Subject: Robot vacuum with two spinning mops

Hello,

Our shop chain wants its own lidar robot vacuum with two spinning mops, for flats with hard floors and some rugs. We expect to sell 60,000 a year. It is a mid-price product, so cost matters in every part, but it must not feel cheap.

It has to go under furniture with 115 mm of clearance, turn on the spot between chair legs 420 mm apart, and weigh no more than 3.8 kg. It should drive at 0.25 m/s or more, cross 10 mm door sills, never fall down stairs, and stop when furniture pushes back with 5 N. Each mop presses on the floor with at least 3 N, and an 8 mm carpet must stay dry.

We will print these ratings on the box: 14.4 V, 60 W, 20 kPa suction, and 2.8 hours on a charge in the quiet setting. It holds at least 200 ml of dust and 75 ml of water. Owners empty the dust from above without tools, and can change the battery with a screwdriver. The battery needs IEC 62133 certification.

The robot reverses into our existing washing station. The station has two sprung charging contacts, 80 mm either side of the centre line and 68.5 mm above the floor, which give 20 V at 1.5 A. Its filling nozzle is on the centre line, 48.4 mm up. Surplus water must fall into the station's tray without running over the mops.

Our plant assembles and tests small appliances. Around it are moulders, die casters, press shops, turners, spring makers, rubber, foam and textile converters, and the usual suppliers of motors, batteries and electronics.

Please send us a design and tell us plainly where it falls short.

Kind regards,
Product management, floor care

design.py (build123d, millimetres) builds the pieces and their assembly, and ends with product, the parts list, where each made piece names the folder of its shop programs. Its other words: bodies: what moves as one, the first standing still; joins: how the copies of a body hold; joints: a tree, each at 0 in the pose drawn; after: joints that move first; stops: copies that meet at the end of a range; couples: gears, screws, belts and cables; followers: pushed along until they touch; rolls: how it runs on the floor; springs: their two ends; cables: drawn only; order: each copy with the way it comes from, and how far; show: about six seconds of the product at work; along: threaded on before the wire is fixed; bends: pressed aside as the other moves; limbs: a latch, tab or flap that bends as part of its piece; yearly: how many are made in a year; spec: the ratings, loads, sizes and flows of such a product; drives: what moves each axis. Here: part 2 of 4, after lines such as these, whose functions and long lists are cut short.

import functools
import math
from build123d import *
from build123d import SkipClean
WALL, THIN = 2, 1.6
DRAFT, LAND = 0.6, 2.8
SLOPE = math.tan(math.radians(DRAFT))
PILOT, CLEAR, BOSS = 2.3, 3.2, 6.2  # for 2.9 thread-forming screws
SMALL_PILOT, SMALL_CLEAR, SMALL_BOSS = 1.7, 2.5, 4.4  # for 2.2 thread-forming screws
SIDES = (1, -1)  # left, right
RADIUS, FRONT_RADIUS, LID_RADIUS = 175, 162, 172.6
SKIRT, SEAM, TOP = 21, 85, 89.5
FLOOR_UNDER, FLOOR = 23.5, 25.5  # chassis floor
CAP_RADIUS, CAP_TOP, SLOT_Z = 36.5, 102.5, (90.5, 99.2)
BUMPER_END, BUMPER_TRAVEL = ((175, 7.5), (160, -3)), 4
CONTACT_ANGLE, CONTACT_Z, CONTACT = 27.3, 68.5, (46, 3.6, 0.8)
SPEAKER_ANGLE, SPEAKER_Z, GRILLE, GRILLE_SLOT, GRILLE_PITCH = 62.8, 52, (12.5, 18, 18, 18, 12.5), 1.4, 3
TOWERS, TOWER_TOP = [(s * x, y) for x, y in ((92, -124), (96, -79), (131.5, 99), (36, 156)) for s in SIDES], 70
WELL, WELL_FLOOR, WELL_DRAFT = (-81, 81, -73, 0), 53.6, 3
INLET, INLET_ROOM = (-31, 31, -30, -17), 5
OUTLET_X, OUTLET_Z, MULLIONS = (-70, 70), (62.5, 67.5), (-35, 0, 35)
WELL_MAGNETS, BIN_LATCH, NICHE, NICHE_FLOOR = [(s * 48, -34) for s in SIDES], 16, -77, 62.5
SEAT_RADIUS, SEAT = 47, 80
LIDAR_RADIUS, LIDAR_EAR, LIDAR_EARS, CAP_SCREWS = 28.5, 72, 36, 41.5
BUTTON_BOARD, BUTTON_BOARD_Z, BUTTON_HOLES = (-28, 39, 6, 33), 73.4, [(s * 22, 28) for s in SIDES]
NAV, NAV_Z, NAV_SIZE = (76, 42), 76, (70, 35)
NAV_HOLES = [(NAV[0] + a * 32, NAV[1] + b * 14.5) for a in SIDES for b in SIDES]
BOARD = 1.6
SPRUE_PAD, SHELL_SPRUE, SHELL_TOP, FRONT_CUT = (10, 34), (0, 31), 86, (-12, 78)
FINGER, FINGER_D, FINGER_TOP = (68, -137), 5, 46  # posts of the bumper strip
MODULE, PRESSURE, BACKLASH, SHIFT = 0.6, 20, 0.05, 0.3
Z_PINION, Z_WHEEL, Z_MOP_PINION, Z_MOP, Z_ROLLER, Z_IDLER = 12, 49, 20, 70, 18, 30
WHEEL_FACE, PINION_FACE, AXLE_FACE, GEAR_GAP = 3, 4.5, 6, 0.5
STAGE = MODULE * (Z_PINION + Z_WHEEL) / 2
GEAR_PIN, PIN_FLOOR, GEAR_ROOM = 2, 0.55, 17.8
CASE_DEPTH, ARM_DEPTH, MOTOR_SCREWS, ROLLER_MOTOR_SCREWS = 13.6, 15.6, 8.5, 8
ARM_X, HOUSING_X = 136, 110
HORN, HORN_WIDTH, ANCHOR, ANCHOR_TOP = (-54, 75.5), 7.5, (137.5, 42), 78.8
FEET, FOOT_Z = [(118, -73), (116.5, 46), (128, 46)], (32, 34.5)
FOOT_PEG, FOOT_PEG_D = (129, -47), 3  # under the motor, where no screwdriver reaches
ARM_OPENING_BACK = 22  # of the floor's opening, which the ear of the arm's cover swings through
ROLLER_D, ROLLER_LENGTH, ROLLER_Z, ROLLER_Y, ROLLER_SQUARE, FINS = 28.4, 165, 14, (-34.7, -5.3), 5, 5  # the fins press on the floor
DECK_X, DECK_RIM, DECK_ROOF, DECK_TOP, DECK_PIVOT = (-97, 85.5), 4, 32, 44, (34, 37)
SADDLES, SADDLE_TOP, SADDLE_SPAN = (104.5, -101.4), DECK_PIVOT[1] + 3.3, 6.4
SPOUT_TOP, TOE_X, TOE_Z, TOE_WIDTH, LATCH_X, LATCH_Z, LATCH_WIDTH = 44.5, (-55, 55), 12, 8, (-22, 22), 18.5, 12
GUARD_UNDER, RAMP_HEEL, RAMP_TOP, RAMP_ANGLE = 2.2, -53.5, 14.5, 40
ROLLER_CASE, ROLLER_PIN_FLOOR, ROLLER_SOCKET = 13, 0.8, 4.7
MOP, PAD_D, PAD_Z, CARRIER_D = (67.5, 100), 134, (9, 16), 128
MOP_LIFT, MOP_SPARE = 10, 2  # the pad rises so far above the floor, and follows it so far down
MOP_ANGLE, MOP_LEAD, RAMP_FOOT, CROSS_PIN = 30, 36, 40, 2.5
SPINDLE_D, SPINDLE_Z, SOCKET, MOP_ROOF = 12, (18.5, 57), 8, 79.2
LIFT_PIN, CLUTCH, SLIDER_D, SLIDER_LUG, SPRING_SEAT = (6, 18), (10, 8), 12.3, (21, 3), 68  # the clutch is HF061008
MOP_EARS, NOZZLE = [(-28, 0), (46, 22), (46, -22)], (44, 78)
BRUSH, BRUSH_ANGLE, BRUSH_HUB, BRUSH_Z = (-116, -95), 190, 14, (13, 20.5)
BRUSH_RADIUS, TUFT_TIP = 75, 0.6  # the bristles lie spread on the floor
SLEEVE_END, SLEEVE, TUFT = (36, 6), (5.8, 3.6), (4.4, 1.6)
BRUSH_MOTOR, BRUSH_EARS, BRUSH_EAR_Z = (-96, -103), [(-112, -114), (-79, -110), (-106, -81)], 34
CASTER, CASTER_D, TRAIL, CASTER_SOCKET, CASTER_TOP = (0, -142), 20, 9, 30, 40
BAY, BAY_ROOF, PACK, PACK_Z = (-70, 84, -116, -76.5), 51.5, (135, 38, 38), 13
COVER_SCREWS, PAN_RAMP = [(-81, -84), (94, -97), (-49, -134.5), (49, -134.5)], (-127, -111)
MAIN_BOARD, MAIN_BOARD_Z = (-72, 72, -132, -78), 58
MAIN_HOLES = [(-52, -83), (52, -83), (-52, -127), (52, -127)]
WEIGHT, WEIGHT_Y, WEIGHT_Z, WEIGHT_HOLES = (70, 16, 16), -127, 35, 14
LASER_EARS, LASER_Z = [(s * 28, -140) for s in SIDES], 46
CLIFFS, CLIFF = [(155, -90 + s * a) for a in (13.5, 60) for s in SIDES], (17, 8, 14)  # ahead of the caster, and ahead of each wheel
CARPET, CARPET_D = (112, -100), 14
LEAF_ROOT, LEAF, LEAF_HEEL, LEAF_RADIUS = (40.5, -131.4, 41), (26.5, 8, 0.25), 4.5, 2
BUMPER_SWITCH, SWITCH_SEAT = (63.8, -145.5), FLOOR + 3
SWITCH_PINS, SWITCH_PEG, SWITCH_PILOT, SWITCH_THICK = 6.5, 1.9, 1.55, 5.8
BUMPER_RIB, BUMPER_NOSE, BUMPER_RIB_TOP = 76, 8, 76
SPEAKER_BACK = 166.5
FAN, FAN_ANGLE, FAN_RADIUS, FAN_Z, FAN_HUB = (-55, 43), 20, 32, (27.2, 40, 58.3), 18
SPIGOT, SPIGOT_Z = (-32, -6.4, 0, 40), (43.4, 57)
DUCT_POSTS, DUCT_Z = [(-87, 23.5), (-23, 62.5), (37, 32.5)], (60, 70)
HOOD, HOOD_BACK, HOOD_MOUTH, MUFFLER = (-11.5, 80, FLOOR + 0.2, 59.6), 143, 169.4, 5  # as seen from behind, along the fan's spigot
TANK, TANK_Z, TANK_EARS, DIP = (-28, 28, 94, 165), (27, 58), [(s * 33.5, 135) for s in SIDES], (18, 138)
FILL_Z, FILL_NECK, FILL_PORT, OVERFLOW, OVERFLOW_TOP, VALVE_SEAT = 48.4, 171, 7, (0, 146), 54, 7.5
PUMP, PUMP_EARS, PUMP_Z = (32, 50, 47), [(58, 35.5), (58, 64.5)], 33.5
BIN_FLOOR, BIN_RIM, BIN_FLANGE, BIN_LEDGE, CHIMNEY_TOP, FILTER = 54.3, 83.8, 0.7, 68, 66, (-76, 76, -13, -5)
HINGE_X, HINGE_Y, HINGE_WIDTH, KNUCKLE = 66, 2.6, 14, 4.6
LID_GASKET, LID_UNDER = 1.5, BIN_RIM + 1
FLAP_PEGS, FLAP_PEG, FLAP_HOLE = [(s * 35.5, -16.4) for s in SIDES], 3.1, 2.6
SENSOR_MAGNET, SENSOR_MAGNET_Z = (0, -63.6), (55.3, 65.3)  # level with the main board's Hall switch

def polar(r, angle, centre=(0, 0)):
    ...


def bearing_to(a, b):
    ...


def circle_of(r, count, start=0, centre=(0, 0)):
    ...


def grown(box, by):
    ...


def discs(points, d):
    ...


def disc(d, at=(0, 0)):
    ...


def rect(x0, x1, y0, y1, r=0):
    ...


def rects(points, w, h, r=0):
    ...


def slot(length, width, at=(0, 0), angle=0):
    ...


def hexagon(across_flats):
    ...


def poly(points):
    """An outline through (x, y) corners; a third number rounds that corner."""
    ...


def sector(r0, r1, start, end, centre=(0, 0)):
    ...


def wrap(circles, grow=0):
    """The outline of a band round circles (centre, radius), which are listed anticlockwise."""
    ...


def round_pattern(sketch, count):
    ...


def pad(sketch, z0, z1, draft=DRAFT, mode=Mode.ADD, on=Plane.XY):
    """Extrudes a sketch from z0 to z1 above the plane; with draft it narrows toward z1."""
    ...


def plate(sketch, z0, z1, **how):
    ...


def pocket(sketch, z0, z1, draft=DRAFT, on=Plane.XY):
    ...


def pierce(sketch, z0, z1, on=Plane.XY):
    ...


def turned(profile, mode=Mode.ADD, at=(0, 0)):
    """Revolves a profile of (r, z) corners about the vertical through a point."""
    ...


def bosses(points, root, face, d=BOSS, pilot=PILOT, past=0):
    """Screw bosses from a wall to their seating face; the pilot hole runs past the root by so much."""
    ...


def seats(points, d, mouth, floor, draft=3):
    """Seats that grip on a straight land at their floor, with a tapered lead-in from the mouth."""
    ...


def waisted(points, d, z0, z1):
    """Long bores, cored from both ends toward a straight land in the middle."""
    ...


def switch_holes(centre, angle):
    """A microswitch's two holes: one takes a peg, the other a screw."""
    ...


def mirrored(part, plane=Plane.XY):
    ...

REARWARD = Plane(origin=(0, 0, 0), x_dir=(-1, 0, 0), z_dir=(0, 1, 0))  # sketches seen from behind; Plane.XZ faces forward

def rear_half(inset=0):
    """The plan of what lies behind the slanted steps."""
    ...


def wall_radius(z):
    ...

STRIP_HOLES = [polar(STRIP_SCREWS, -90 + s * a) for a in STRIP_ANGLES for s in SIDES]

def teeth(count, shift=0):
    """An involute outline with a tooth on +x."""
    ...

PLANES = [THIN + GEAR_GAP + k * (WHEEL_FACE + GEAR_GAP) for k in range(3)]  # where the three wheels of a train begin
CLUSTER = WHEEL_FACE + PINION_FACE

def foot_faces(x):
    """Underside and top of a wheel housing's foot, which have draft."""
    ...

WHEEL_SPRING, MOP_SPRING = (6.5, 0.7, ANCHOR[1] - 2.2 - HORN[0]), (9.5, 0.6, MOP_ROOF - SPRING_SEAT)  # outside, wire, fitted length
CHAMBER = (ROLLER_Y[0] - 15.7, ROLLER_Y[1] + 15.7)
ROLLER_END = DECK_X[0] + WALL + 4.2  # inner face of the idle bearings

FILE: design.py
def make_roller_cap():
    """The idle end's journal; z = 0 is its shoulder."""
    with BuildPart() as cap:
        plate(disc(4.08), 0, -3.8)
        plate(disc(5.4), 0, 0.4)
        pad(disc(8.6), 7.8, 0.4)
        pierce(rects([(0, 0)], ROLLER_SQUARE - 0.08, ROLLER_SQUARE - 0.08), 7.8, 1.6)
    return cap.part


MOUTH = (-ROLLER_LENGTH / 2 - 0.7, ROLLER_LENGTH / 2 + 0.3, ROLLER_Y[0] - 11.8, ROLLER_Y[1] + 13.3)
GUARD_RAMP = [(RAMP_HEEL - (RAMP_TOP - GUARD_UNDER) / math.tan(math.radians(RAMP_ANGLE)), RAMP_TOP), (RAMP_HEEL, GUARD_UNDER)]
GUARD_RAMP += [polar(DECK_RIM - GUARD_UNDER, 90 - RAMP_ANGLE, corner) for corner in GUARD_RAMP[::-1]]
LATCH_BACK, LATCH_GRIP = 5.45, 14.5  # behind the chamber
PULL_TAB = [(5.25, 13.6), (LATCH_GRIP, 13.6, 1.5), (LATCH_GRIP - 0.1, 8), (LATCH_GRIP - 1.5, 8), (LATCH_GRIP - 1.7, 12), (5.3, 12)]
GUARD_HOOKS = [(TOE_X, TOE_WIDTH, CHAMBER[0], -1, TOE_Z, []), (LATCH_X, LATCH_WIDTH, CHAMBER[1], 1, LATCH_Z, PULL_TAB)]  # places, width, wall, way out, catch, tab


def barb_windows(places_x, width, edge, way):
    """The mould reaches the barbs here."""
    return rects([(x, edge + way * 3.2) for x in places_x], width + 1, 1.8)


def guard_hook(edge, way, catch, tab):
    barb = [(4.1, DECK_RIM - 1), (3.78, catch + 0.05), (2.95, catch + 0.05), (2.97, catch + 0.6), (4.2, catch + 2.6), (5.1, catch + 2.6), *tab, (LATCH_BACK, DECK_RIM - 1)]
    return poly([(edge + way * y, *rest) for y, *rest in barb])


def make_brush_guard():
    """Its ramp lifts the deck over sills. A pull on the two rear tabs frees it, and it swings off the toe hooks in front."""
    x0, x1 = DECK_X
    nose, heel = GUARD_RAMP[:2]
    with BuildPart() as guard:
        for places_x, width, *hook in GUARD_HOOKS:
            arm = plate(guard_hook(*hook), x0, x1, mode=Mode.PRIVATE, on=Plane.YZ)
            add(arm & pad(rects([(x, -20) for x in places_x], width, 100), GUARD_UNDER, FLOOR, mode=Mode.PRIVATE))
        plate(rect(x0, x1 - 0.1, heel[0] - 2, CHAMBER[1] + LATCH_BACK), GUARD_UNDER, DECK_RIM)
        ramp = plate(poly(GUARD_RAMP), x0 - 1, x1 + 20, mode=Mode.PRIVATE, on=Plane.YZ)
        add(ramp & pad(rect(x0, x1 + ROLLER_CASE + THIN, -80, 0), GUARD_UNDER, FLOOR, mode=Mode.PRIVATE))
        pierce(poly([nose, heel, (nose[0], GUARD_UNDER)]), x0 - 1, x1 + 20, Plane.YZ)
        pierce(rect(*MOUTH, 1), GUARD_UNDER, DECK_RIM)
        for hook in GUARD_HOOKS:
            pierce(barb_windows(*hook[:4]), GUARD_UNDER, DECK_RIM + 2)
        pad(rects([(ROLLER_END - 2, y) for y in ROLLER_Y], 2.4, 6), DECK_RIM, ROLLER_Z - 4.5)
        pad(rects([(x1 - 1, y) for y in ROLLER_Y], 1.5, 7.8), DECK_RIM, ROLLER_Z - 4.3)
    return guard.part


LIP_LENGTH = 162
LIP = [(MOUTH[3] + y, z) for y, z in ((-1, DECK_RIM + 0.8), (-1, 1.4), (3.4, -0.2), (3.7, 0.4), (1, 1.5), (2, 1.5), (2, GUARD_UNDER), (0, GUARD_UNDER),
                                      (0, DECK_RIM), (2, DECK_RIM), (2, DECK_RIM + 0.8))]


def make_floor_lip():
    """Sits over the rear edge of the guard's mouth; its blade trails on the floor."""
    with BuildPart() as lip:
        plate(poly(LIP), -LIP_LENGTH / 2, LIP_LENGTH / 2, on=Plane.YZ)
    return lip.part


BOOT_LIP, BOOT_WALL, BOOT_TOP = SPOUT_TOP - 2.6, 1.2, BIN_FLOOR + 0.15


def boot_plan(grow):
    return rect(*grown(INLET, grow), 3.4 + grow)


def boot_form(wall):
    """Outside (wall > 0) or inside of the suction boot's cone."""
    rows = ((BOOT_LIP, THIN - 0.25), (WELL_FLOOR - WALL, INLET_ROOM - BOOT_WALL))
    return loft([Pos(0, 0, z) * boot_plan(grow + wall) for z, grow in rows], ruled=True, mode=Mode.PRIVATE)


def make_suction_boot():
    """Buttons into the floor of the bin well. Its flange seals on the bin, and its lip wipes the spout, which slides up into it as the deck rises."""
    under = WELL_FLOOR - WALL
    with BuildPart() as boot:
        add(boot_form(BOOT_WALL))
        plate(boot_plan(INLET_ROOM + 0.7), under - BOOT_WALL, under)
        plate(boot_plan(INLET_ROOM), under, WELL_FLOOR)
        plate(boot_plan(INLET_ROOM + 2.6), WELL_FLOOR, BOOT_TOP)
        add(boot_form(0), mode=Mode.SUBTRACT)
        pierce(boot_plan(INLET_ROOM - BOOT_WALL), under, BOOT_TOP)
    return boot.part


PIVOT_CAP = (2 * SADDLE_SPAN + 7, 7, 1)


def make_pivot_cap():
    with BuildPart() as cap:
        plate(slot(*PIVOT_CAP[:2], angle=90), 0, PIVOT_CAP[2])
        pierce(discs([(0, s * SADDLE_SPAN) for s in SIDES], CLEAR), 0, PIVOT_CAP[2])
    return cap.part


# Mop drives: the spindle stands at the origin and the train runs along +x

MOP_SECOND = (MODULE * (Z_MOP + Z_PINION) / 2, 0)
MOP_FIRST = (MOP_SECOND[0] + STAGE, 0)
MOP_MOTOR = (MOP_FIRST[0] + MODULE * (Z_WHEEL + Z_MOP_PINION) / 2, 0)
MOP_OUTLINE = [((0, 0), 24.2), (MOP_FIRST, GEAR_ROOM + 0.2), (MOP_MOTOR, 14.5), (MOP_FIRST, GEAR_ROOM + 0.2)]
MOP_RIM = FLOOR + THIN
MOP_TOP = MOP_RIM + CASE_DEPTH
MOP_SEAT = MOP_TOP + 2.5
MOP_RAISED = PAD_Z[0]
MOP_TURN, PIN_TURN = (360 * rise / MOP_LEAD for rise in (MOP_RAISED, MOP_RAISED + MOP_SPARE))  # from the floor, and from the ramp's foot
MOP_STROKE = MOP_LIFT + MOP_SPARE
CROSS_PIN_Z = RAMP_FOOT + 2.92 + MOP_SPARE + MOP_RAISED
SEAL, SEAL_Z = (16, 3), FLOOR - 3  # for a sealing ring G 12 x 16 x 3; the gear's journal keeps it in
MAGNET_Z = 28.6
LIFT_PIN_TOP = SPRING_SEAT - 1.2
CLUTCH_Z = LIFT_PIN_TOP - 1 - CLUTCH[1]
LUG_Z = RAMP_FOOT + MOP_STROKE + 6.8 + MOP_SPARE + MOP_RAISED  # the slider's lugs stay above the gear


def make_mop_case():
    pins = (MOP_FIRST, MOP_SECOND)
    with BuildPart() as case:
        pad(wrap(MOP_OUTLINE), MOP_TOP, MOP_RIM)
        for ear in MOP_EARS:
            plate(wrap([(ear, 3.6), (polar(7, bearing_to(ear, (max(ear[0], 0), 0)), ear), 5)]), MOP_TOP - WALL, MOP_TOP)
        pad(disc(27, MOP_MOTOR), MOP_TOP, MOP_SEAT)
        pad(disc(20.9) + rects([(0, 0)], SLIDER_LUG[1] + 4.4, SLIDER_LUG[0] + 4.4, 1.5), MOP_TOP, MOP_ROOF + THIN)
        pocket(wrap(MOP_OUTLINE, -THIN), MOP_RIM, MOP_TOP - THIN)
        pocket(disc(23.6, MOP_MOTOR), MOP_TOP - THIN, MOP_SEAT - THIN)
        pocket(disc(17.5) + rects([(0, 0)], SLIDER_LUG[1] + 1, SLIDER_LUG[0] + 1.2), MOP_TOP - THIN, MOP_ROOF)
        pad(disc(8) - disc(5.2), MOP_ROOF, MOP_ROOF - 4)  # centres the spring
        for centre, depth in zip(pins, PLANES):
            pad(disc(5, centre), MOP_TOP - THIN, MOP_TOP - depth + 0.2)
        pierce(discs(pins, GEAR_PIN + 0.04), MOP_RIM, MOP_TOP - PIN_FLOOR)
        pierce(disc(6.5, MOP_MOTOR), MOP_TOP, MOP_SEAT)  # 370 motor face
        pierce(discs(circle_of(MOTOR_SCREWS, 2, 90, MOP_MOTOR), 3.2), MOP_TOP, MOP_SEAT)
        pierce(discs(MOP_EARS, CLEAR), MOP_TOP - WALL, MOP_TOP)
    return case.part


def make_mop_base():
    pins, under = (MOP_FIRST, MOP_SECOND), SEAL_Z - 1.2
    with BuildPart() as base:
        plate(wrap(MOP_OUTLINE, -0.15), FLOOR, MOP_RIM)
        plate(wrap(MOP_OUTLINE, -THIN - 0.05) - wrap(MOP_OUTLINE, -THIN - 1), MOP_RIM, MOP_RIM + 0.8)
        plate(disc(20), MOP_RIM, MOP_RIM + GEAR_GAP - 0.05)
        pad(disc(19.4), FLOOR, under)
        for centre, depth in zip(pins, PLANES):
            pad(disc(5, centre), MOP_RIM, MOP_TOP - depth - CLUSTER - 0.2)
        pocket(disc(SEAL[0] + 0.35), MOP_RIM + 1, FLOOR, 1.5)
        pierce(disc(SEAL[0] - 0.3), FLOOR, SEAL_Z)
        pierce(disc(SPINDLE_D + 0.4), SEAL_Z, under)
        pierce(discs(pins, GEAR_PIN + 0.04), MOP_TOP, FLOOR + PIN_FLOOR)
    return base.part


@functools.cache
def make_left_mop_gear():
    """Forward, two upright faces drive the cross pin, which floats on them in grease."""
    low, top, sweep = MOP_RIM + GEAR_GAP, RAMP_FOOT + MOP_STROKE + 6.5, 360 * MOP_STROKE / MOP_LEAD
    ramp = Solid.extrude_linear_with_rotation(sector(3, 12, -12, sweep + 30).face(), (0, 0, 0), (0, 0, MOP_LEAD * (sweep + 30) / 360), sweep + 30)
    track = pad(sector(4, 11, -13.5, sweep + 13.5), top + 0.1, RAMP_FOOT + 0.1, mode=Mode.PRIVATE) - Pos(0, 0, RAMP_FOOT) * ramp
    with BuildPart() as gear:
        pad(disc(17.1), MOP_TOP - THIN - 0.3, top)
        add([track, Rot(0, 0, 180) * track], mode=Mode.SUBTRACT)
        pad(disc(18.2), low + 4, MOP_TOP - THIN - 0.3)
        plate(teeth(Z_MOP, -SHIFT), low, low + 4)
        pocket(disc(35.5) - disc(19), low + 4, low + 2, 10)
        plate(disc(SEAL[0]), low, FLOOR + 0.1)
        pocket(disc(SPINDLE_D + 0.9), top, FLOOR)
    return gear.part


def make_right_mop_gear():
    return mirrored(make_left_mop_gear(), Plane.XZ)


def make_mop_spindle():
    low, high = SPINDLE_Z
    with BuildPart() as spindle:
        plate(disc(SPINDLE_D), low, high)
        chamfer(spindle.faces().sort_by(Axis.Z)[0].edges(), 0.4)
        pocket(hexagon(SOCKET + 0.3), low, MAGNET_Z)
        pocket(hexagon(SOCKET + 1.1), low, low + 0.5, 45)
        pierce(disc(6.1), MAGNET_Z, MAGNET_Z + 3)
        pierce(disc(LIFT_PIN[0] + 0.04), high, LIFT_PIN_TOP - LIFT_PIN[1])
        pocket(disc(5.2), LIFT_PIN_TOP - LIFT_PIN[1], MAGNET_Z + 3)
        pierce(disc(CROSS_PIN - 0.08, (0, CROSS_PIN_Z)), -SPINDLE_D, SPINDLE_D, Plane.XZ)
    return spindle.part


def make_lift_pin():
    """The cross pin keys it in the spindle's top."""
    d, length = LIFT_PIN
    with BuildPart() as pin:
        plate(disc(d), LIFT_PIN_TOP - length, LIFT_PIN_TOP)
        pierce(disc(CROSS_PIN, (0, CROSS_PIN_Z)), -d, d, Plane.XZ)
    return pin.part


def make_lift_slider():
    """Holds the one-way clutch against turning, and rides on the lift pin under the spring.."""
    length, width = SLIDER_LUG
    top = LUG_Z + 2.5
    with BuildPart() as slider:
        pad(disc(SLIDER_D + 0.1), LUG_Z, CLUTCH_Z)
        plate(disc(15.5) + rects([(0, 0)], width, length), LUG_Z, top)
        pocket(disc(MOP_SPRING[0] + 0.5), top, SPRING_SEAT, 2)
        seats([(0, 0)], CLUTCH[0] - 0.1, CLUTCH_Z, CLUTCH_Z + CLUTCH[1], DRAFT)
        pierce(disc(LIFT_PIN[0] + 1) - disc(2.4), CLUTCH_Z + CLUTCH[1], LIFT_PIN_TOP + 0.2)
        pierce(disc(2.4), CLUTCH_Z + CLUTCH[1], LIFT_PIN_TOP)
    return slider.part


def make_mop_carrier():
    under, top = PAD_Z[1] + 0.5, SPINDLE_Z[0]
    with BuildPart() as carrier:
        plate(disc(CARRIER_D), under, top)
        pocket(disc(CARRIER_D - 4) - disc(17), top, top - 0.3, 30)
        pierce(round_pattern(sector(57.2, 58.8, -3.2, 3.2), 36), under, top)
        # Water slots, hexagon stub and the boss that centres the pad
        pierce(round_pattern(sector(29.5, 35, 5, 55), 6), under, top)
        pad(hexagon(SOCKET + 0.1), top, MAGNET_Z)
        pad(disc(36) - disc(32.5), under, PAD_Z[0] + 2)
        pierce(disc(6.1), MAGNET_Z, MAGNET_Z - 3)
        pocket(disc(4.6), under, MAGNET_Z - 4.6)
    return carrier.part


PAD_HOLE = 35.5


def make_mop_pad():
    with BuildPart() as cloth:
        plate(disc(PAD_D) - disc(PAD_HOLE), 0, PAD_Z[1] - PAD_Z[0])
    return cloth.part


# Side brush and caster

ARM_ROOT = 16.6
SLEEVE_KNEE = (21, ARM_ROOT)
SLEEVE_SLOPE = bearing_to(SLEEVE_KNEE, SLEEVE_END)
TUFT_KNEE = polar((TUFT_TIP - SLEEVE_END[1]) / math.sin(math.radians(SLEEVE_SLOPE)), SLEEVE_SLOPE, SLEEVE_END)
HUB_OUTSIDE = [(0, BRUSH_Z[0]), (BRUSH_HUB - 0.1, BRUSH_Z[0], 2.5), (BRUSH_HUB, BRUSH_Z[1]), (0, BRUSH_Z[1])]


def band(points, thick, bend=0):
    """The side view of a strip through three points."""
    a, b, c = points
    first, second = bearing_to(a, b), bearing_to(b, c)
    mitre = thick / 2 / math.cos(math.radians(second - first) / 2)
    sides = [[polar(thick / 2, first + n, a), (*polar(mitre, (first + second) / 2 + n, b), *[bend] * bool(bend)), polar(thick / 2, second + n, c)] for n in (90, -90)]
    return poly(sides[0] + sides[1][::-1])


def make_brush_tuft():
    side = band([polar(-7, SLEEVE_SLOPE, SLEEVE_END), TUFT_KNEE, (BRUSH_RADIUS, TUFT_TIP)], TUFT[1], 12)
    with BuildPart() as tuft:
        plate(side, -TUFT[0] / 2, TUFT[0] / 2, on=Plane.XZ)
    return tuft.part


def make_brush_arms():
    width, thick = SLEEVE
    with BuildPart() as arm:
        plate(band([(7, ARM_ROOT), SLEEVE_KNEE, SLEEVE_END], thick, 12), -width / 2, width / 2, on=Plane.XZ)
        add(make_brush_tuft(), mode=Mode.SUBTRACT)
    with BuildPart() as arms:
        plate(disc(21), ARM_ROOT - thick / 2, ARM_ROOT + thick / 2)
        add([Rot(0, 0, angle) * arm.part for angle in (0, 120, 240)])
        pierce(hexagon(8.9), BRUSH_Z[0], BRUSH_Z[1])  # stretched over the hub's hexagon
    return arms.part


def make_brush_hub():
    low, top = BRUSH_Z
    floor = ARM_ROOT - SLEEVE[1] / 2
    with BuildPart() as hub:
        turned([*HUB_OUTSIDE[:3], (BRUSH_HUB - THIN, top), (BRUSH_HUB - THIN - 0.1, floor, 0.8), (0, floor)])
        pocket(round_pattern(rect(8, 16, -SLEEVE[0] / 2 - 0.1, SLEEVE[0] / 2 + 0.1), 3), top, floor)
        pad(hexagon(9.5), floor, top)
        pocket(hexagon(6.15), top, floor + 0.5)
        pierce(disc(SMALL_CLEAR), low, top)
    return hub.part


FORK_PLATE, AXLE_HOLE, FORK_D, FORK_FOOT, FORK_RIM, FORK_ROOM = (20.8, 22.8), 3.25, 42, 3, 20, 7.4
CASTER_STEM = [(0, 19.3), (3.7, 19.3), (4, 19.6), (4, FORK_PLATE[0]), (2.5, FORK_PLATE[0]), (2.5, 42.2), (2.2, 42.6), (0, 42.6)]
CLIP_GROOVE = (CASTER_TOP + 0.15, CASTER_TOP + 0.9)


def fork_cone(inset=0):
    """The outside of the fork's skirt, or the room in it."""
    rows = ((FORK_FOOT, disc(22 - 2 * inset, (0, TRAIL - 1))), (FORK_PLATE[0], disc(FORK_D - 2 * inset)))
    return loft([Pos(0, 0, z) * outline for z, outline in rows], ruled=True, mode=Mode.PRIVATE)


def wheel_house(wall=0):
    return pad(rect(-FORK_ROOM - wall, FORK_ROOM + wall, -4.6 - wall, FORK_D, 1 + wall), FORK_FOOT, FORK_PLATE[0], mode=Mode.PRIVATE)


def make_caster_fork():
    """Its conical skirt lifts the nose onto a sill, down to where the wheel takes over.."""
    under, top = FORK_PLATE
    with BuildPart() as fork:
        add(fork_cone())
        add(fork_cone(2.4) - wheel_house(WALL), mode=Mode.SUBTRACT)
        add(wheel_house(), mode=Mode.SUBTRACT)
        pierce(disc(FORK_D + 2) - disc(32), under, FORK_RIM)  # the bumper strip passes over the rim
        plate(rect(-FORK_ROOM - THIN, FORK_ROOM + THIN, -6.2, 12, 2.8), under, top)
        pad(disc(10), top, CASTER_SOCKET - 0.1)
        waisted([(0, 0)], 4.94, under, CASTER_SOCKET - 0.1)
        pierce(disc(AXLE_HOLE, (TRAIL, CASTER_D / 2)), -FORK_D, FORK_D, Plane.YZ)
    return fork.part


def make_caster_wheel():
    r, half = CASTER_D / 2, 7
    with BuildPart() as wheel:
        turned([(1.47, -half), (r - 1, -half, 0.6), (r, 0, 30), (r - 1, half, 0.6), (1.47, half)])
        for way in SIDES:
            pocket(disc(CASTER_D - 5.2) - disc(6.6), way * half, way, 3)
    return wheel.part


def make_caster_stem():
    with BuildPart() as stem:
        turned(CASTER_STEM)
        pierce(disc(6) - disc(4), *CLIP_GROOVE)  # for DIN 6799 4
    return stem.part



def mop_place(side):
    return Location((side * MOP[0], MOP[1], 0), (0, 0, 90 - side * (90 + MOP_ANGLE)))


def cliff_place(r, angle):
    return Location((*polar(r, angle), 0), (0, 0, angle - 90))


def both(point):
    return [(s * point[0], point[1]) for s in SIDES]


def standoffs(points, top, pilot=PILOT, d=8):
    """Tall screw posts, cored from below."""
    pad(discs(points, d), FLOOR, top)
    pocket(discs(points, d - 3.4), FLOOR_UNDER, top - 9)
    pocket(discs(points, pilot), top, top - 9)


MOP_POSTS = [tuple((mop_place(s) * Pos(*ear)).position)[:2] for s in SIDES for ear in MOP_EARS]
SADDLE_POSTS = [(x, DECK_PIVOT[0] + s * SADDLE_SPAN) for x in SADDLES for s in SIDES]
CLIFF_SEAT, CARPET_SEAT = 34, 32


def bumper_stop(x, width, back):
    """The plan of a stop that the bumper's skin meets at the end of its travel."""
    front = BUMPER_TRAVEL - math.sqrt((wall_radius(FLOOR) - WALL) ** 2 - (abs(x) + width / 2) ** 2)
    return rect(x - width / 2, x + width / 2, front, back)

def make_chassis():
    plan = (disc(2 * LID_RADIUS) & rear_half(WALL + 0.1)) + disc(2 * 160.2) + (disc(2 * 167.6) & rect(-180, 180, -180, -16.5))
    ribs = [bumper_stop(s * BUMPER_RIB, 2.4, -133) for s in SIDES]
    with BuildPart() as chassis:
        plate(plan + ribs + bumper_stop(0, BUMPER_NOSE, -160), FLOOR_UNDER, FLOOR)
        # Ribs, cradles and collars
        for s, rib in zip(SIDES, ribs):
            pad(rib, FLOOR, BUMPER_RIB_TOP)
            pad(rects([(s * ANCHOR[0], ANCHOR[1] + 2)], THIN, 24), FLOOR, FLOOR + 16)  # braces the wheel spring's post
        pad(sector(163.6, 165, 38.6, 75.4), FLOOR, FLOOR + 5)
        for angle in (-42, -30):
            pad(Rot(0, 0, angle) * rect(-0.7, 0.7, 149, 164.2), FLOOR, FLOOR + 5)
        pad(Rot(0, 0, FAN_ANGLE) * rect(-68, -44, HOOD_BACK - 1.8, HOOD_BACK - 0.05), FLOOR, FLOOR + 10)  # backs the exhaust duct
        pad(rect(-16, 44, 20.4, 22.2), FLOOR, 44)  # wall of the brush chamber
        pad(rects([(-9, 46), (22, 46)], 1.4, 49) + rects([(6.5, 70), (6.5, 46)], 31, 1.4), FLOOR, FLOOR + 7)
        pad(rect(*grown(BAY, WALL), 4), FLOOR, BAY_ROOF + WALL)
        pocket(rect(*BAY, 2), FLOOR_UNDER, BAY_ROOF)
        pad(rect(BAY[0] + PACK[0] + 1.2, BAY[0] + PACK[0] + 3, BAY[2] - 1, BAY[3] + 1), BAY_ROOF, BAY_ROOF - 12)
        pierce(rect(BAY[1] - 10, BAY[1] - 2, -106, -88, 2), BAY_ROOF, BAY_ROOF + WALL)  # for the battery's lead
        pad(disc(2 * FAN_HUB + 6.4, FAN) - disc(2 * FAN_HUB + 2.8, FAN), FLOOR, FLOOR + 6)
        facing = Rot(0, 0, SPEAKER_ANGLE)
        back = SPEAKER_BACK + (SPEAKER_Z - FLOOR) * SLOPE
        pad(facing * (rect(-16, 16, back - 2.2, back + 4.4) - rect(-13.8, 13.8, back, back + 5)), FLOOR, SPEAKER_Z + 4)
        pad(facing * rect(-0.8, 0.8, back - 1, back + 5), FLOOR, SPEAKER_Z - 14)
        for place in (cliff_place(*cliff) for cliff in CLIFFS):
            pad(place * rects([(0, 0)], CLIFF[0] + 3.4, CLIFF[1] + 3.4, 2), FLOOR, CLIFF_SEAT)
            pocket(place * rects([(0, 0)], CLIFF[0] + 0.4, CLIFF[1] + 0.4, 1), CLIFF_SEAT, FLOOR_UNDER)
        pad(disc(CARPET_D + 3.4, CARPET), FLOOR, CARPET_SEAT)
        pocket(disc(CARPET_D + 0.3, CARPET), CARPET_SEAT, FLOOR_UNDER)
        # Caster socket, bumper springs and switches
        pad(disc(14.6, CASTER), FLOOR, CASTER_SOCKET + WALL)
        pad(disc(9.4, CASTER), CASTER_SOCKET + WALL, CASTER_TOP)
        pocket(disc(10.8, CASTER), FLOOR_UNDER, CASTER_SOCKET)
        waisted([CASTER], 5.2, CASTER_SOCKET, CASTER_TOP)
        front = LEAF_ROOT[1] - (LEAF_ROOT[2] - FLOOR) * SLOPE
        pad(rects(both((LEAF_ROOT[0], front + 3.6)), SMALL_BOSS + 0.8, 7.2), FLOOR, LEAF_ROOT[2] + LEAF[1] / 2)
        pocket(rects(both((LEAF_ROOT[0], front + 3.6)), WALL + 0.2, 4), FLOOR_UNDER, LEAF_ROOT[2] - 4)
        pocket(discs(both(LEAF_ROOT[::2]), SMALL_PILOT), -front, -front - 7.4, on=Plane.XZ)
        screw, peg = switch_holes(BUMPER_SWITCH, 180)
        bosses(both(screw), FLOOR, SWITCH_SEAT, SMALL_BOSS, SWITCH_PILOT, past=WALL)
        pad(discs(both(peg), 3.4), FLOOR, SWITCH_SEAT)
        plate(discs(both(peg), SWITCH_PEG), SWITCH_SEAT, SWITCH_SEAT + 4)
        # Screw posts
        pad(discs(TOWERS, 12), FLOOR, TOWER_TOP)
        pocket(discs(TOWERS, 8.6), FLOOR_UNDER, TOWER_TOP - WALL)
        pierce(discs(TOWERS, CLEAR), TOWER_TOP - WALL, TOWER_TOP)
        for points, top in ((DUCT_POSTS, DUCT_Z[0]), (TANK_EARS, TANK_Z[1] - WALL), (LASER_EARS, LASER_Z)):
            standoffs(points, top)
        standoffs(MAIN_HOLES[2:], MAIN_BOARD_Z, SMALL_PILOT, 6.6)
        pad(discs(both(ANCHOR), 8.6), FLOOR, HORN[1] - 4)
        pad(discs(both(ANCHOR), SMALL_BOSS + 0.05), HORN[1] - 4, ANCHOR_TOP)
        pocket(discs(both(ANCHOR), 5), FLOOR_UNDER, HORN[1] - 6)
        pocket(discs(both(ANCHOR), SMALL_PILOT), ANCHOR_TOP, HORN[1] - 6)
        bosses(MAIN_HOLES[:2], BAY_ROOF + WALL, MAIN_BOARD_Z, SMALL_BOSS + 0.6, SMALL_PILOT, past=0.95)  # blind over the cells
        for points, top in ((MOP_POSTS, MOP_TOP - WALL), (BRUSH_EARS, BRUSH_EAR_Z), (PUMP_EARS, PUMP_Z), (both((WEIGHT_HOLES, WEIGHT_Y)), WEIGHT_Z)):
            bosses(points, FLOOR, top)
        for foot in FEET:
            bosses(both(foot), FLOOR, foot_faces(foot[0])[0], past=1)
        under, over = foot_faces(FOOT_PEG[0])
        pad(discs(both(FOOT_PEG), BOSS), FLOOR, under)
        plate(discs(both(FOOT_PEG), FOOT_PEG_D), under, over)
        pad(discs(both(FOOT_PEG), FOOT_PEG_D), over, over + 1, 30)
        pocket(discs(both(FOOT_PEG), BOSS - 2 * THIN), FLOOR_UNDER, under - WALL)
        bosses(COVER_SCREWS, FLOOR, FLOOR + 7, past=WALL)
        pad(rects([(x, DECK_PIVOT[0]) for x in SADDLES], 3, 2 * SADDLE_SPAN - 4), FLOOR, DECK_PIVOT[1] - 3)
        bosses(SADDLE_POSTS, FLOOR, SADDLE_TOP)
        pad(discs(both(NOZZLE), 3.4), FLOOR, FLOOR + 7)
        pocket(discs(both(NOZZLE), 1.6), FLOOR_UNDER, FLOOR + 7)
        plate(disc(9, SPRUE_PAD), FLOOR_UNDER, SKIRT + 0.5)  # sprue pad
        # Openings; the bumper's slots are longer than its travel, and its notches wide enough for its swing
        run = BUMPER_TRAVEL + 0.6
        for s in SIDES:
            corners = [(HOUSING_X + WALL, -40), (ARM_X - 1, -40), (ARM_X - 1, -62), (154, -62), (154, 13), (156, 13),
                       (156, ARM_OPENING_BACK), (ARM_X, ARM_OPENING_BACK), (ARM_X, 37), (HOUSING_X + WALL, 37)]
            pierce(poly([(s * x, y, 0.9) for x, y in corners]), FLOOR_UNDER, FLOOR)
            pierce(slot(FINGER_D + run, FINGER_D + 0.4, (s * FINGER[0], FINGER[1] + run / 2), 90), FLOOR_UNDER, FLOOR)
        x0, x1, nose = DECK_X[0] - 1.5, DECK_X[1] + ROLLER_CASE + THIN + 0.8, BAY[3] + 5.5
        pierce(poly([(x0, nose, 2), (x1 + 2, nose, 2), (x1 + 2, 23, 1), (x1, 23), (x1, 34, 2), (82, 34, 2), (82, 19, 2), (x0, 19, 2)]), FLOOR_UNDER, FLOOR)
        for x, y in STRIP_HOLES:
            pierce(slot(13 + run, 11, (x, y + run / 2 - 0.5), 90), FLOOR_UNDER, FLOOR)
        pierce(discs(both(MOP), 22), FLOOR_UNDER, FLOOR)
        pierce(disc(14.4, BRUSH), FLOOR_UNDER, FLOOR)
        pierce(disc(12.6, OVERFLOW), FLOOR_UNDER, FLOOR)
    return chassis.part


def battery_pan(wall):
    """Outside (wall = 0) or inside of the pan; it curves round the caster."""
    low, high = PACK_Z - WALL + wall, FLOOR_UNDER - WALL + wall
    rows = ((low, (BAY[0] - 3, BAY[1] + 1, PAN_RAMP[1], BAY[3] + 1.4)), (high, (BAY[0] - 6, BAY[1] + 4, PAN_RAMP[0], BAY[3] + 4.2)))
    pan = loft([Pos(0, 0, z) * rect(x0 + 0.8 * wall, x1 - 0.8 * wall, y0 + 0.3 * wall, y1 - 0.8 * wall, 6 - wall) for z, (x0, x1, y0, y1) in rows], ruled=True, mode=Mode.PRIVATE)
    return pan - pad(disc(FORK_D + 3 + 2 * wall, CASTER), PACK_Z - WALL, FLOOR, 1, Mode.PRIVATE)


def make_battery_cover():
    """Its front is a ramp, which slides over sills."""
    under = FLOOR_UNDER - WALL
    ears = [wrap([(screw, 5), ((max(BAY[0] + 3, min(screw[0], BAY[1] - 4)), max(screw[1], PAN_RAMP[0] + 5)), 8)]) for screw in COVER_SCREWS]
    with BuildPart() as cover:
        plate(rect(BAY[0] - 7, BAY[1] + 5, PAN_RAMP[0] - 0.8, BAY[3] + 4.9, 6.8) + ears - disc(FORK_D + 2.4, CASTER), under, FLOOR_UNDER)
        add(battery_pan(0))
        add(battery_pan(WALL), mode=Mode.SUBTRACT)
        pierce(discs(COVER_SCREWS, CLEAR), under, FLOOR_UNDER)
    return cover.part


def make_counterweight():
    """Keeps the caster loaded when the tank is full and the mops are raised."""
    length, width, height = WEIGHT
    with BuildPart() as weight:
        plate(rects([(0, 0)], length, width) - discs(both((WEIGHT_HOLES, 0)), CLEAR), 0, height)
    return weight.part


BIN = grown(WELL, -1)
BIN_TOP = grown(BIN, BIN_FLANGE)
OUTLET = (*OUTLET_X, *OUTLET_Z)
LUG = 0.7  # how far the latch's lug stands beyond the flange
HINGE, HINGE_HOLES = (HINGE_Y, BIN_RIM), (GEAR_PIN + 0.25, GEAR_PIN - 0.04)  # in the bin, and in its lid


def outlet_windows():
    return rect(*OUTLET, 2) - rects([(x, sum(OUTLET_Z) / 2) for x in MULLIONS], WALL, 10)


def knuckles(offsets, width, root, z0, z1):
    """Eyes of the bin's two hinges, which reach back from a wall."""
    eyes = plate(disc(KNUCKLE, HINGE) + rect(root, HINGE_Y, z0, z1), -WELL[1], WELL[1], mode=Mode.PRIVATE, on=Plane.YZ)
    spans = rects([(s * HINGE_X + offset, 0) for s in SIDES for offset in offsets], width, 20)
    return eyes & plate(spans, BIN_LEDGE, TOP, mode=Mode.PRIVATE)


def bin_inside():
    return pad(rect(*grown(BIN, -THIN), 3.4), BIN_RIM, BIN_FLOOR + THIN, WELL_DRAFT, Mode.PRIVATE)


def make_dust_bin():
    floor = BIN_FLOOR + THIN
    with BuildPart() as bin_:
        pad(rect(*BIN, 5), BIN_RIM, BIN_FLOOR, WELL_DRAFT)
        pad(rect(*BIN_TOP, 5 + BIN_FLANGE), BIN_RIM, BIN_RIM - 1.2, WELL_DRAFT)  # carries the lid's gasket and centres the bin in its well
        pad(rects([(0, BIN_TOP[2] - LUG + 1.5)], BIN_LATCH, 3), BIN_RIM, BIN_LEDGE)
        pad(rects(both((50, BIN[2] + 1.6)), 12, 5), BIN_RIM, BIN_FLOOR + 4, WELL_DRAFT)  # back the bin against the outlet's gasket
        add(knuckles([s * (HINGE_WIDTH - 2.8) / 2 for s in SIDES], 2.8, BIN[3] - 1, BIN_RIM - KNUCKLE / 2, BIN_RIM))
        pierce(disc(HINGE_HOLES[0], HINGE), -WELL[1], WELL[1], Plane.YZ)
        add(bin_inside(), mode=Mode.SUBTRACT)
        plate(discs([(s * 68, -61) for s in SIDES], 4), BIN_FLOOR, WELL_FLOOR)
        # Chimney with the flap's pegs
        pad(rect(*grown(INLET, THIN), 5), floor, CHIMNEY_TOP)
        pad(rects([(x - math.copysign(1.4, x), y - 0.6) for x, y in FLAP_PEGS], 6.6, 5), floor, CHIMNEY_TOP)
        plate(discs(FLAP_PEGS, FLAP_PEG), CHIMNEY_TOP, CHIMNEY_TOP + 2.5)
        pocket(rect(*INLET, 3.4), BIN_FLOOR, CHIMNEY_TOP)
        # The filter's guides reach the lid's gasket
        for x, way in zip(FILTER[:2], (-1, 1)):
            guide = rect(x - way * 3, x + way * 6, FILTER[2] - 1.9, FILTER[2]) + rect(x - way * 3, x + way * 6, FILTER[3], 0)
            add(pad(guide, floor, BIN_RIM, mode=Mode.PRIVATE) & pad(rect(*grown(BIN, -0.8), 4.2), BIN_RIM, floor, WELL_DRAFT, Mode.PRIVATE))
        pad(rect(*FILTER[:2], INLET[3] + 1.5, FILTER[2]), floor, floor + 2.5)
        # Magnet cups, open from below
        plate(discs(WELL_MAGNETS, 9), WELL_FLOOR, WELL_FLOOR + 4.4)
        pierce(discs(WELL_MAGNETS, 6.1), WELL_FLOOR, WELL_FLOOR + 3)
        pad(disc(13.3, SENSOR_MAGNET), floor, SENSOR_MAGNET_Z[1] + THIN)
        pocket(disc(10.4, SENSOR_MAGNET), BIN_FLOOR, SENSOR_MAGNET_Z[1])
        pierce(outlet_windows(), 4.5, -1, Plane.XZ)
    return bin_.part


def dust_room(inset):
    """The bin's mouth, less the filter's chamber."""
    x0, x1, y0, _ = grown(BIN, -THIN - inset)
    return x0, x1, y0, FILTER[2] - 2 - inset


LID_TOP, LATCH_FACE, LATCH_BARB, LATCH_OPEN = LID_UNDER + THIN, BIN_TOP[2] - LUG, 0.7, 3.6


def make_bin_lid():
    """Hinged at the rear; a thumb pulls the long latch in front off its lug. The bin is lifted by the lid's two finger wells."""
    wells = [(s * 15, -50) for s in SIDES]
    hook = [(0.1, LID_TOP), (0.1, LID_UNDER), (0, BIN_LEDGE), (-LATCH_BARB, BIN_LEDGE), (0.02 - LATCH_BARB, BIN_LEDGE - 0.6), (1.6, BIN_LEDGE - 4.6),
            (2.9, BIN_LEDGE - 4.6), (2.9, BIN_LEDGE - 4), (1.6, BIN_LEDGE - 1.5), (1.4, LID_UNDER), (1.4, LID_TOP)]
    with BuildPart() as lid:
        plate(rect(*BIN_TOP, 5 + BIN_FLANGE), LID_UNDER, LID_TOP)
        pad(rect(*dust_room(0.3), 3.1), LID_UNDER, LID_UNDER - 5, WELL_DRAFT)
        pocket(rect(*dust_room(1.8), 1.6), LID_UNDER - 5, LID_UNDER)
        pad(rects(wells, 23, 25, 6), LID_UNDER, LID_TOP - 11, WELL_DRAFT)
        pocket(rects(wells, 20, 22, 4.5), LID_TOP, LID_TOP - 11 + THIN, WELL_DRAFT)
        arm = plate(poly([(LATCH_FACE - y, z) for y, z in hook]), -BIN_LATCH, BIN_LATCH, mode=Mode.PRIVATE, on=Plane.YZ)
        add(arm & pad(rects([(0, LATCH_FACE)], BIN_LATCH, 8), LID_TOP, NICHE_FLOOR, mode=Mode.PRIVATE))
        plate(rects([(0, LATCH_FACE + 0.3)], BIN_LATCH + 4.6, 3.4, 0.6), LID_UNDER, LID_TOP)
        pierce(rects([(0, LATCH_FACE + 0.45)], BIN_LATCH + 1, 1.1), LID_UNDER, LID_TOP)  # the mould reaches the barb here
        add(knuckles([0], HINGE_WIDTH - 6.2, BIN_TOP[3] - 1, LID_UNDER, BIN_RIM + KNUCKLE / 2))
        pierce(disc(HINGE_HOLES[1], HINGE), -WELL[1], WELL[1], Plane.YZ)
    return lid.part


def make_lid_gasket():
    with BuildPart() as gasket:
        plate(rect(*BIN_TOP, 5 + BIN_FLANGE) - rect(*dust_room(0.1), 3.3), 0, LID_GASKET)
    return gasket.part


FLAP = [(s * x, y, r) for s in SIDES for x, y, r in ((INLET[1] + 1.4, INLET[2] - 1.4, 3), (INLET[1] + 1.4, -19.4, 0.5), (38.8, -19.4, 2), (38.8, -13.4, 2))[::s]]


def make_dust_flap():
    with BuildPart() as flap:
        plate(poly(FLAP) - discs(FLAP_PEGS, FLAP_HOLE), 0, 1)
    return flap.part


GASKET, GASKET_WIDTH, GASKET_HOLE = 3, 2.5, [s * (high - low) / 2 for low, high in (OUTLET_X, OUTLET_Z) for s in (-1, 1)]


def make_outlet_gasket():
    with BuildPart() as gasket:
        plate(rect(*grown(GASKET_HOLE, GASKET_WIDTH), 3) - rect(*GASKET_HOLE, 2), 0, GASKET)
    return gasket.part


FAN_RING = (38, 28, 2.5)


def make_fan_ring():
    with BuildPart() as ring:
        plate(disc(FAN_RING[0]) - disc(FAN_RING[1]), 0, FAN_RING[2])
    return ring.part


DUCT_FRONT = -0.1
DUCT_OUTSIDE = [((OUTLET_X[0] - 3, DUCT_FRONT + 2), 2), ((OUTLET_X[1] + 3, DUCT_FRONT + 2), 2), ((OUTLET_X[1] + 2, 7), 3), (FAN, 21)]
DUCT_INSIDE = [((OUTLET_X[0] - 1.2, DUCT_FRONT + 3.8), 1.6), ((OUTLET_X[1] + 1.2, DUCT_FRONT + 3.8), 1.6), ((OUTLET_X[1] + 1.4, 6.4), 1.4), (FAN, 18.8)]


def make_fan_duct():
    """Gathers the air from the whole width of the filter, leads it to the fan's eye, and clamps the fan between its rings."""
    low, high = DUCT_Z
    with BuildPart() as duct:
        pad(wrap(DUCT_OUTSIDE), low, high, WELL_DRAFT)
        for post in DUCT_POSTS:
            plate(wrap([(post, 4), (polar(16, bearing_to(post, (FAN[0] if post[0] < 0 else 20, 20 if post[0] > 0 else FAN[1])), post), 7)]), low, low + WALL)
        pocket(wrap(DUCT_INSIDE), high, low + THIN)
        pad(rects([(x, 16) for x in MULLIONS], 12, 1.4), low + THIN, high)  # carry the lid against the vacuum
        pierce(disc(FAN_RING[1], FAN), low, high)
        pierce(discs(DUCT_POSTS, CLEAR), low, high)
        pierce(outlet_windows(), 1, -DUCT_FRONT - 3, Plane.XZ)
    return duct.part


def make_duct_lid():
    with BuildPart() as lid:
        plate(wrap(DUCT_OUTSIDE, -0.55), DUCT_Z[1], DUCT_Z[1] + 1.4)
        plate(wrap(DUCT_INSIDE, -0.1) - wrap(DUCT_INSIDE, -1.2), DUCT_Z[1], DUCT_Z[1] - 1)
    return lid.part


FAN_ALONG = polar(math.hypot(*FAN), bearing_to((0, 0), FAN) - FAN_ANGLE)  # the fan's place with its spigot turned to +y
EXHAUST = (-FAN_ALONG[0] - SPIGOT[1], -FAN_ALONG[0] - SPIGOT[0], *SPIGOT_Z)
EXHAUST_START = FAN_ALONG[1] + 33


def make_exhaust_duct():
    """Widens along +y from the fan's spigot, and spreads the air over the rear wall's holes."""
    flare = (HOOD_BACK - EXHAUST_START) * SLOPE + 0.05
    with BuildPart() as duct:
        pad(rect(*HOOD, 3), HOOD_BACK, RADIUS, on=REARWARD)
        plate(disc(2 * HOOD_MOUTH), SKIRT, TOP, mode=Mode.INTERSECT)
        pad(rect(*grown(EXHAUST, flare + THIN), 2.6 + THIN), HOOD_BACK, EXHAUST_START, on=REARWARD)
        pocket(rect(*grown(HOOD, -1.9), 1.6), RADIUS, HOOD_BACK + THIN, on=REARWARD)
        pocket(rect(*grown(EXHAUST, flare), 2.6), HOOD_BACK + THIN, EXHAUST_START, on=REARWARD)
    return duct.part


MUFFLER_FACE = wall_radius(HOOD[2]) - WALL
MUFFLER_ARC = [90 + math.degrees(math.asin(x / HOOD_MOUTH)) for x in (HOOD[0] - 0.5, HOOD[1] + 1)]


def make_muffler():
    """Lies against the rear wall's holes; the duct's rim squeezes its edge tight."""
    with BuildPart() as foam:
        plate(sector(MUFFLER_FACE - MUFFLER, MUFFLER_FACE, *MUFFLER_ARC), *HOOD[2:])
    return foam.part


def tank_inside():
    return pad(rect(*grown(TANK, -THIN), 4.4), TANK_Z[1], TANK_Z[0] + THIN, mode=Mode.PRIVATE) - pad(disc(12, OVERFLOW), TANK_Z[0], OVERFLOW_TOP, mode=Mode.PRIVATE)


def make_water_tank():
    """The robot backs onto the station's nozzle, which fills it through the rear neck; a standpipe lets any excess out between the pads."""
    low, high = TANK_Z
    with BuildPart() as tank:
        pad(rect(*TANK, 6), high, low)
        plate(slot(2 * TANK_EARS[0][0] + 8, 8, (0, TANK_EARS[0][1])), high - WALL, high)
        pad(disc(11.4, (0, FILL_Z)), TANK[3] - 1, FILL_NECK, on=REARWARD)
        pad(disc(12, OVERFLOW), low, 22)
        add(tank_inside(), mode=Mode.SUBTRACT)
        pierce(disc(VALVE_SEAT, (0, FILL_Z)), TANK[3] - 3, FILL_NECK, REARWARD)  # both seats squeeze their valve's neck
        seats([OVERFLOW], VALVE_SEAT, 22, OVERFLOW_TOP, DRAFT)
        pierce(discs(TANK_EARS, CLEAR), high - WALL, high)
    return tank.part


VENT_HOLE = (-DIP[0], DIP[1])


def make_tank_lid():
    low, high = TANK_Z
    with BuildPart() as lid:
        plate(rect(*TANK, 6), high, high + THIN)
        plate(rect(*grown(TANK, -THIN - 0.05), 4.4) - rect(*grown(TANK, -THIN - 1.2), 3.2), high, high - 1.5)
        pad(disc(6.4, DIP), high, low + 3.5)  # dip tube
        pad(disc(3.4, DIP), high + THIN, high + 8)
        pocket(disc(3.6, DIP), low + 3.5, high)
        pocket(disc(1.6, DIP), high, high + 8)
        pierce(disc(1.2, VENT_HOLE), high, high + THIN)
    return lid.part


def bare_board(box, holes):
    with BuildPart() as board:
        plate(rect(*box, 3) - discs(holes, CLEAR), 0, BOARD)
    return board.part


def make_main_board():
    return bare_board(MAIN_BOARD, MAIN_HOLES)


def make_button_board():
    return bare_board(BUTTON_BOARD, BUTTON_HOLES)



def motor_can(d, length, boss, shaft, screws, thread):
    """The face lies on z = 0 and the can below it."""
    with BuildPart() as can:
        turned([(0, 1.4), (boss / 2, 1.4), (boss / 2, 0), (d / 2, 0, 0.8), (d / 2, -length, 0.8), (0, -length)])
        pierce(disc(shaft + 0.06), 2, -length)
        pierce(discs(circle_of(screws, 2), thread), 0, -3)
        plate(rects(circle_of(d / 2 - 3, 2, 90), 2.4, 0.5), -length, -length - 2.5)  # terminals
    return can.part


def motor_rotor(shaft, front, rear):
    with BuildPart() as rotor:
        plate(disc(shaft), -rear, front)
    return rotor.part


def make_motor_370():
    return motor_can(24.4, 31, 6.4, 2, MOTOR_SCREWS, 3)


def make_rotor_370():
    return motor_rotor(2, 8.5, 33.6)


def make_motor_385():
    return motor_can(27.7, 37.8, 10, 2.3, ROLLER_MOTOR_SCREWS, 2.5)


def make_rotor_385():
    return motor_rotor(2.3, 12.8, 37.8)


def make_encoder_board():
    with BuildPart() as board:
        plate(disc(23) - disc(4) - rects(circle_of(9.2, 2, 90), 2.4, 0.5), -31, -31.8)
        plate(rects([(7.4, 0)], 3, 1.6), -31.8, -33.2)  # Hall sensor
    return board.part


def make_encoder_magnet():
    with BuildPart() as magnet:
        plate(disc(11) - disc(1.98), -32.1, -33.6)
    return magnet.part


BRUSH_STUB = ARM_ROOT - SLEEVE[1] / 2 + 0.5


def make_brush_motor():
    with BuildPart() as unit:
        plate(wrap([(BRUSH, 12.5), (BRUSH_MOTOR, 13)]), FLOOR, 38)
        plate(disc(14, BRUSH), FLOOR, SKIRT + 0.5)
        plate(disc(24.4, BRUSH_MOTOR), 38, 64)
        plate(rects(circle_of(9, 2, 0, BRUSH_MOTOR), 0.5, 2.4), 64, 66.5)
        for ear in BRUSH_EARS:
            centre = min((BRUSH, BRUSH_MOTOR), key=lambda c: math.dist(c, ear))
            plate(wrap([(ear, 3.4), (centre, 6)]), BRUSH_EAR_Z, BRUSH_EAR_Z + WALL)
        pierce(discs(BRUSH_EARS, CLEAR), BRUSH_EAR_Z, BRUSH_EAR_Z + WALL)
        pierce(disc(8.1, BRUSH), SKIRT, 35)
    return unit.part


def make_brush_shaft():
    with BuildPart() as shaft:
        plate(disc(8), BRUSH_Z[1], 34.9)
        plate(hexagon(6), BRUSH_Z[1], BRUSH_STUB)
        pierce(disc(SMALL_PILOT), BRUSH_STUB, BRUSH_STUB + 9)
    return shaft.part


def make_fan_case():
    foot, low, high = FAN_Z
    with BuildPart() as case:
        plate(disc(2 * FAN_HUB), foot, low)
        plate(disc(2 * FAN_RADIUS), low, high)
        mouth = (*SPIGOT[:2], *SPIGOT_Z)
        plate(rect(*mouth, 2), 0, -SPIGOT[3], on=Plane.XZ)
        pierce(disc(2 * FAN_RADIUS - 3), low + 1.5, high - 1.5)
        pierce(rect(*grown(mouth, -1.3), 1), 0, -SPIGOT[3], Plane.XZ)
        pierce(disc(FAN_RING[1]), high - 1.5, high)
        pierce(disc(3.06), foot + 2, low + 1.5)
    return case.part


def make_fan_impeller():
    foot, low, high = FAN_Z
    with BuildPart() as impeller:
        plate(disc(3), foot + 2.1, low + 8)
        plate(disc(48), low + 4, low + 5.5)
        plate(disc(48) - disc(FAN_RING[1] - 2), high - 8, high - 6.5)
        for angle in range(0, 360, 40):
            plate(Rot(0, 0, angle) * sector(14, 15, -45, 25, (8, 5)) & disc(47), low + 5.5, high - 8)
    return impeller.part


def make_lidar_base():
    ears = circle_of(LIDAR_EARS, 4)
    with BuildPart() as base:
        plate(disc(2 * LIDAR_RADIUS), 62, SEAT)
        for angle in (0, 90):
            plate(slot(2 * LIDAR_EARS + 8, 8, angle=angle), LIDAR_EAR - WALL, LIDAR_EAR)
        plate(Rot(0, 0, -45) * rect(26, 33, -5, 5), 63, 68)  # socket
        pierce(discs(ears, CLEAR), LIDAR_EAR - WALL, LIDAR_EAR)
        pierce(disc(17.1), SEAT, 70)
    return base.part


def make_lidar_head():
    with BuildPart() as head:
        turned([(0, 70.1), (8.5, 70.1), (8.5, SEAT + 0.5), (LIDAR_RADIUS, SEAT + 0.5), (LIDAR_RADIUS, CAP_TOP - 3, 0.8), (0, CAP_TOP - 3)])
        pierce(discs([(s * 6, sum(SLOT_Z) / 2 - 0.3) for s in SIDES], 7), LIDAR_RADIUS - 3, LIDAR_RADIUS, REARWARD)  # sender and receiver
    return head.part


def make_line_laser():
    with BuildPart() as module:
        plate(rect(-22, 22, -155, -140, 2), LASER_Z, 70)
        plate(slot(64, 8, (0, LASER_EARS[0][1])) - discs(LASER_EARS, CLEAR), LASER_Z, LASER_Z + WALL)
        plate(discs([(0, 64.5), (0, 52), (-14, 58), (14, 58)], 7), 155, 157, on=Plane.XZ)
    return module.part


def barbs(reach, seat):
    """Two snap arms of a sensor's housing, which catch under the chassis floor."""
    pierce(rects(both((reach - 1.4, 0)), 0.8, 5.6) + rects([(x, y) for x, _ in both((reach - 0.5, 0)) for y in (-2.4, 2.4)], 2, 0.8), SKIRT, seat)
    for s in SIDES:
        barb = [(reach - 1, FLOOR_UNDER - 1.4), (reach - 0.1, FLOOR_UNDER - 1.4), (reach + 0.6, FLOOR_UNDER - 0.3), (reach + 0.6, FLOOR_UNDER - 0.05), (reach - 1, FLOOR_UNDER - 0.05)]
        plate(poly([(s * x, z) for x, z in barb]), -2, 2, on=Plane.XZ)


def make_cliff_sensor():
    with BuildPart() as sensor:
        plate(rects([(0, 0)], *CLIFF[:2], 1), CLIFF_SEAT - 11.9, CLIFF_SEAT)
        plate(rects([(0, 0)], CLIFF[0] + 2, CLIFF[1] + 2, 1), CLIFF_SEAT, CLIFF_SEAT + CLIFF[2] - 12)
        pierce(rects([(0, 0)], 1.2, 20), CLIFF_SEAT - 12, CLIFF_SEAT - 10.6)  # divider between lamp and receiver
        barbs(CLIFF[0] / 2, CLIFF_SEAT)
    return sensor.part


def make_carpet_sensor():
    with BuildPart() as sensor:
        plate(disc(CARPET_D), FLOOR_UNDER - 1.4, CARPET_SEAT)
        plate(disc(CARPET_D + 3), CARPET_SEAT, CARPET_SEAT + 2)
        barbs(CARPET_D / 2 - 0.1, CARPET_SEAT)
    return sensor.part


LEVEL_SENSOR = (1.2, 12, 26)


def make_level_sensor():
    """Its sticky face lies on x = 0."""
    thick, width, length = LEVEL_SENSOR
    with BuildPart() as strip:
        plate(rect(-thick, 0, -width / 2, width / 2), 0, -length)
    return strip.part


DOCK_Y = wall_radius(CONTACT_Z) - WALL


def make_dock_receiver():
    with BuildPart() as receiver:
        plate(sector(DOCK_Y - 6, DOCK_Y - 0.04, 87, 93), CONTACT_Z - 3, CONTACT_Z + 3)
    return receiver.part


def make_nav_module():
    with BuildPart() as module:
        plate(rects([NAV], *NAV_SIZE, 2) - discs(NAV_HOLES, SMALL_CLEAR), NAV_Z - BOARD, NAV_Z)
        for x, y, w, h, high in ((-3, 0, 14, 14, 1.4), (-20, -1, 13, 12, 2), (17, 0, 14, 16, 1.2), (0, -14, 20, 5, 3), (-31, 0, 5, 10, 3)):  # processor, radio, memory, sockets
            plate(rects([(NAV[0] + x, NAV[1] + y)], w, h), NAV_Z - BOARD, NAV_Z - BOARD - high)
    return module.part


PUMP_INLET, PUMP_PORTS = (PUMP[0] + 8, PUMP[2] + 6), [(PUMP[1] - s * 6, PUMP[2] + s * 5) for s in SIDES]


def make_water_pump():
    x, y, z = PUMP
    seat = PUMP_Z
    with BuildPart() as pump:
        plate(disc(26, (y, z)), x, x + 17, on=Plane.YZ)
        plate(disc(21, (y, z)), x + 17, x + 48, on=Plane.YZ)
        plate(discs(PUMP_PORTS, 3.2), x, x - 6, on=Plane.YZ)
        plate(disc(3.2, PUMP_INLET), -y, -y - 18, on=Plane.XZ)
        plate(rects([(PUMP_EARS[0][0], y)], 9, 14), seat, z - 6)
        plate(wrap([(ear, 4.5) for ear in PUMP_EARS]) - discs(PUMP_EARS, CLEAR), seat, seat + WALL)
    return pump.part


def make_refill_valve():
    """The flange's shoulder lies on z = 0, and the bill points up."""
    with BuildPart() as valve:
        turned([(2.5, -1), (5.5, -1), (5.5, 0), (4, 0), (4, 7), (0.8, 13), (0, 13), (0, 12), (2.5, 6.5)])
    return valve.part


def make_vent_patch():
    with BuildPart() as patch:
        plate(disc(8), 0, 0.3)
    return patch.part


PACK_SOCKET, PACK_SOCKET_Z = (5, 13, 8), 21


def make_battery():
    """Eight 18650 cells, four in series by two, with their protection board in a sleeve; the lead unplugs at its end, inside the bay."""
    with BuildPart() as pack:
        plate(rects([(0, PACK[2] / 2)], PACK[1], PACK[2], 9), 0, PACK[0], on=Plane.YZ)
        plate(rects([(0, PACK_SOCKET_Z)], *PACK_SOCKET[1:]), PACK[0], PACK[0] + PACK_SOCKET[0], on=Plane.YZ)  # JST VH, 3 poles
    return pack.part


FILTER_FOAM, FILTER_SQUEEZE, FILTER_FACES = 2.5, 0.8, (0.05 - FILTER[3], -0.05 - FILTER[2])


def filter_outline(grow):
    """The room between the bin's floor and its leaning side walls, seen from the front."""
    low, top = BIN_FLOOR + THIN - grow, BIN[1] - THIN + grow
    foot = top - (BIN_RIM - low) * math.tan(math.radians(WELL_DRAFT))
    return poly([(-foot, low), (foot, low), (top, BIN_RIM), (-top, BIN_RIM)])


def make_filter():
    low, high = BIN_FLOOR + THIN + FILTER_FOAM - FILTER_SQUEEZE + THIN, BIN_RIM - 2.5
    with BuildPart() as pleats:
        plate(filter_outline(FILTER_SQUEEZE - FILTER_FOAM), *FILTER_FACES, on=Plane.XZ)
        pierce(rects([(4 * k - 70, (low + high) / 2) for k in range(36)], 2.8, high - low), *FILTER_FACES, Plane.XZ)
    return pleats.part


def make_filter_edge():
    """Squeezed between the bin's walls, it seals and keeps the filter in when the bin is tipped out."""
    with BuildPart() as edge:
        plate(filter_outline(FILTER_SQUEEZE) - filter_outline(FILTER_SQUEEZE - FILTER_FOAM), *FILTER_FACES, on=Plane.XZ)
    return edge.part


def make_speaker():
    """28 x 5; the magnet's back lies on z = 0."""
    with BuildPart() as speaker:
        turned([(0, 0), (6.75, 0), (6.75, 1.8), (11, 1.8), (14, 4), (14, 5), (12, 5), (4, 3.2), (0, 4)])
    return speaker.part


SWITCH_HINGE, SWITCH_LEVER = (-5.4, 5.3), (12.8, 20)


def make_switch_case():
    """Subminiature microswitch 13 x 6: holes along x, lever at +y, terminals at -y."""
    with BuildPart() as case:
        plate(rect(-6.4, 6.4, -1.5, 5, 0.4) - discs(switch_holes((0, 0), 0), 2.1), 0, SWITCH_THICK)
        pierce(disc(1.3, SWITCH_HINGE), 1.2, SWITCH_THICK - 1.2)
        plate(rects([(x, -3.25) for x in (-5.08, 0, 5.08)], 0.5, 3.5), 2.3, 3.5)
    return case.part
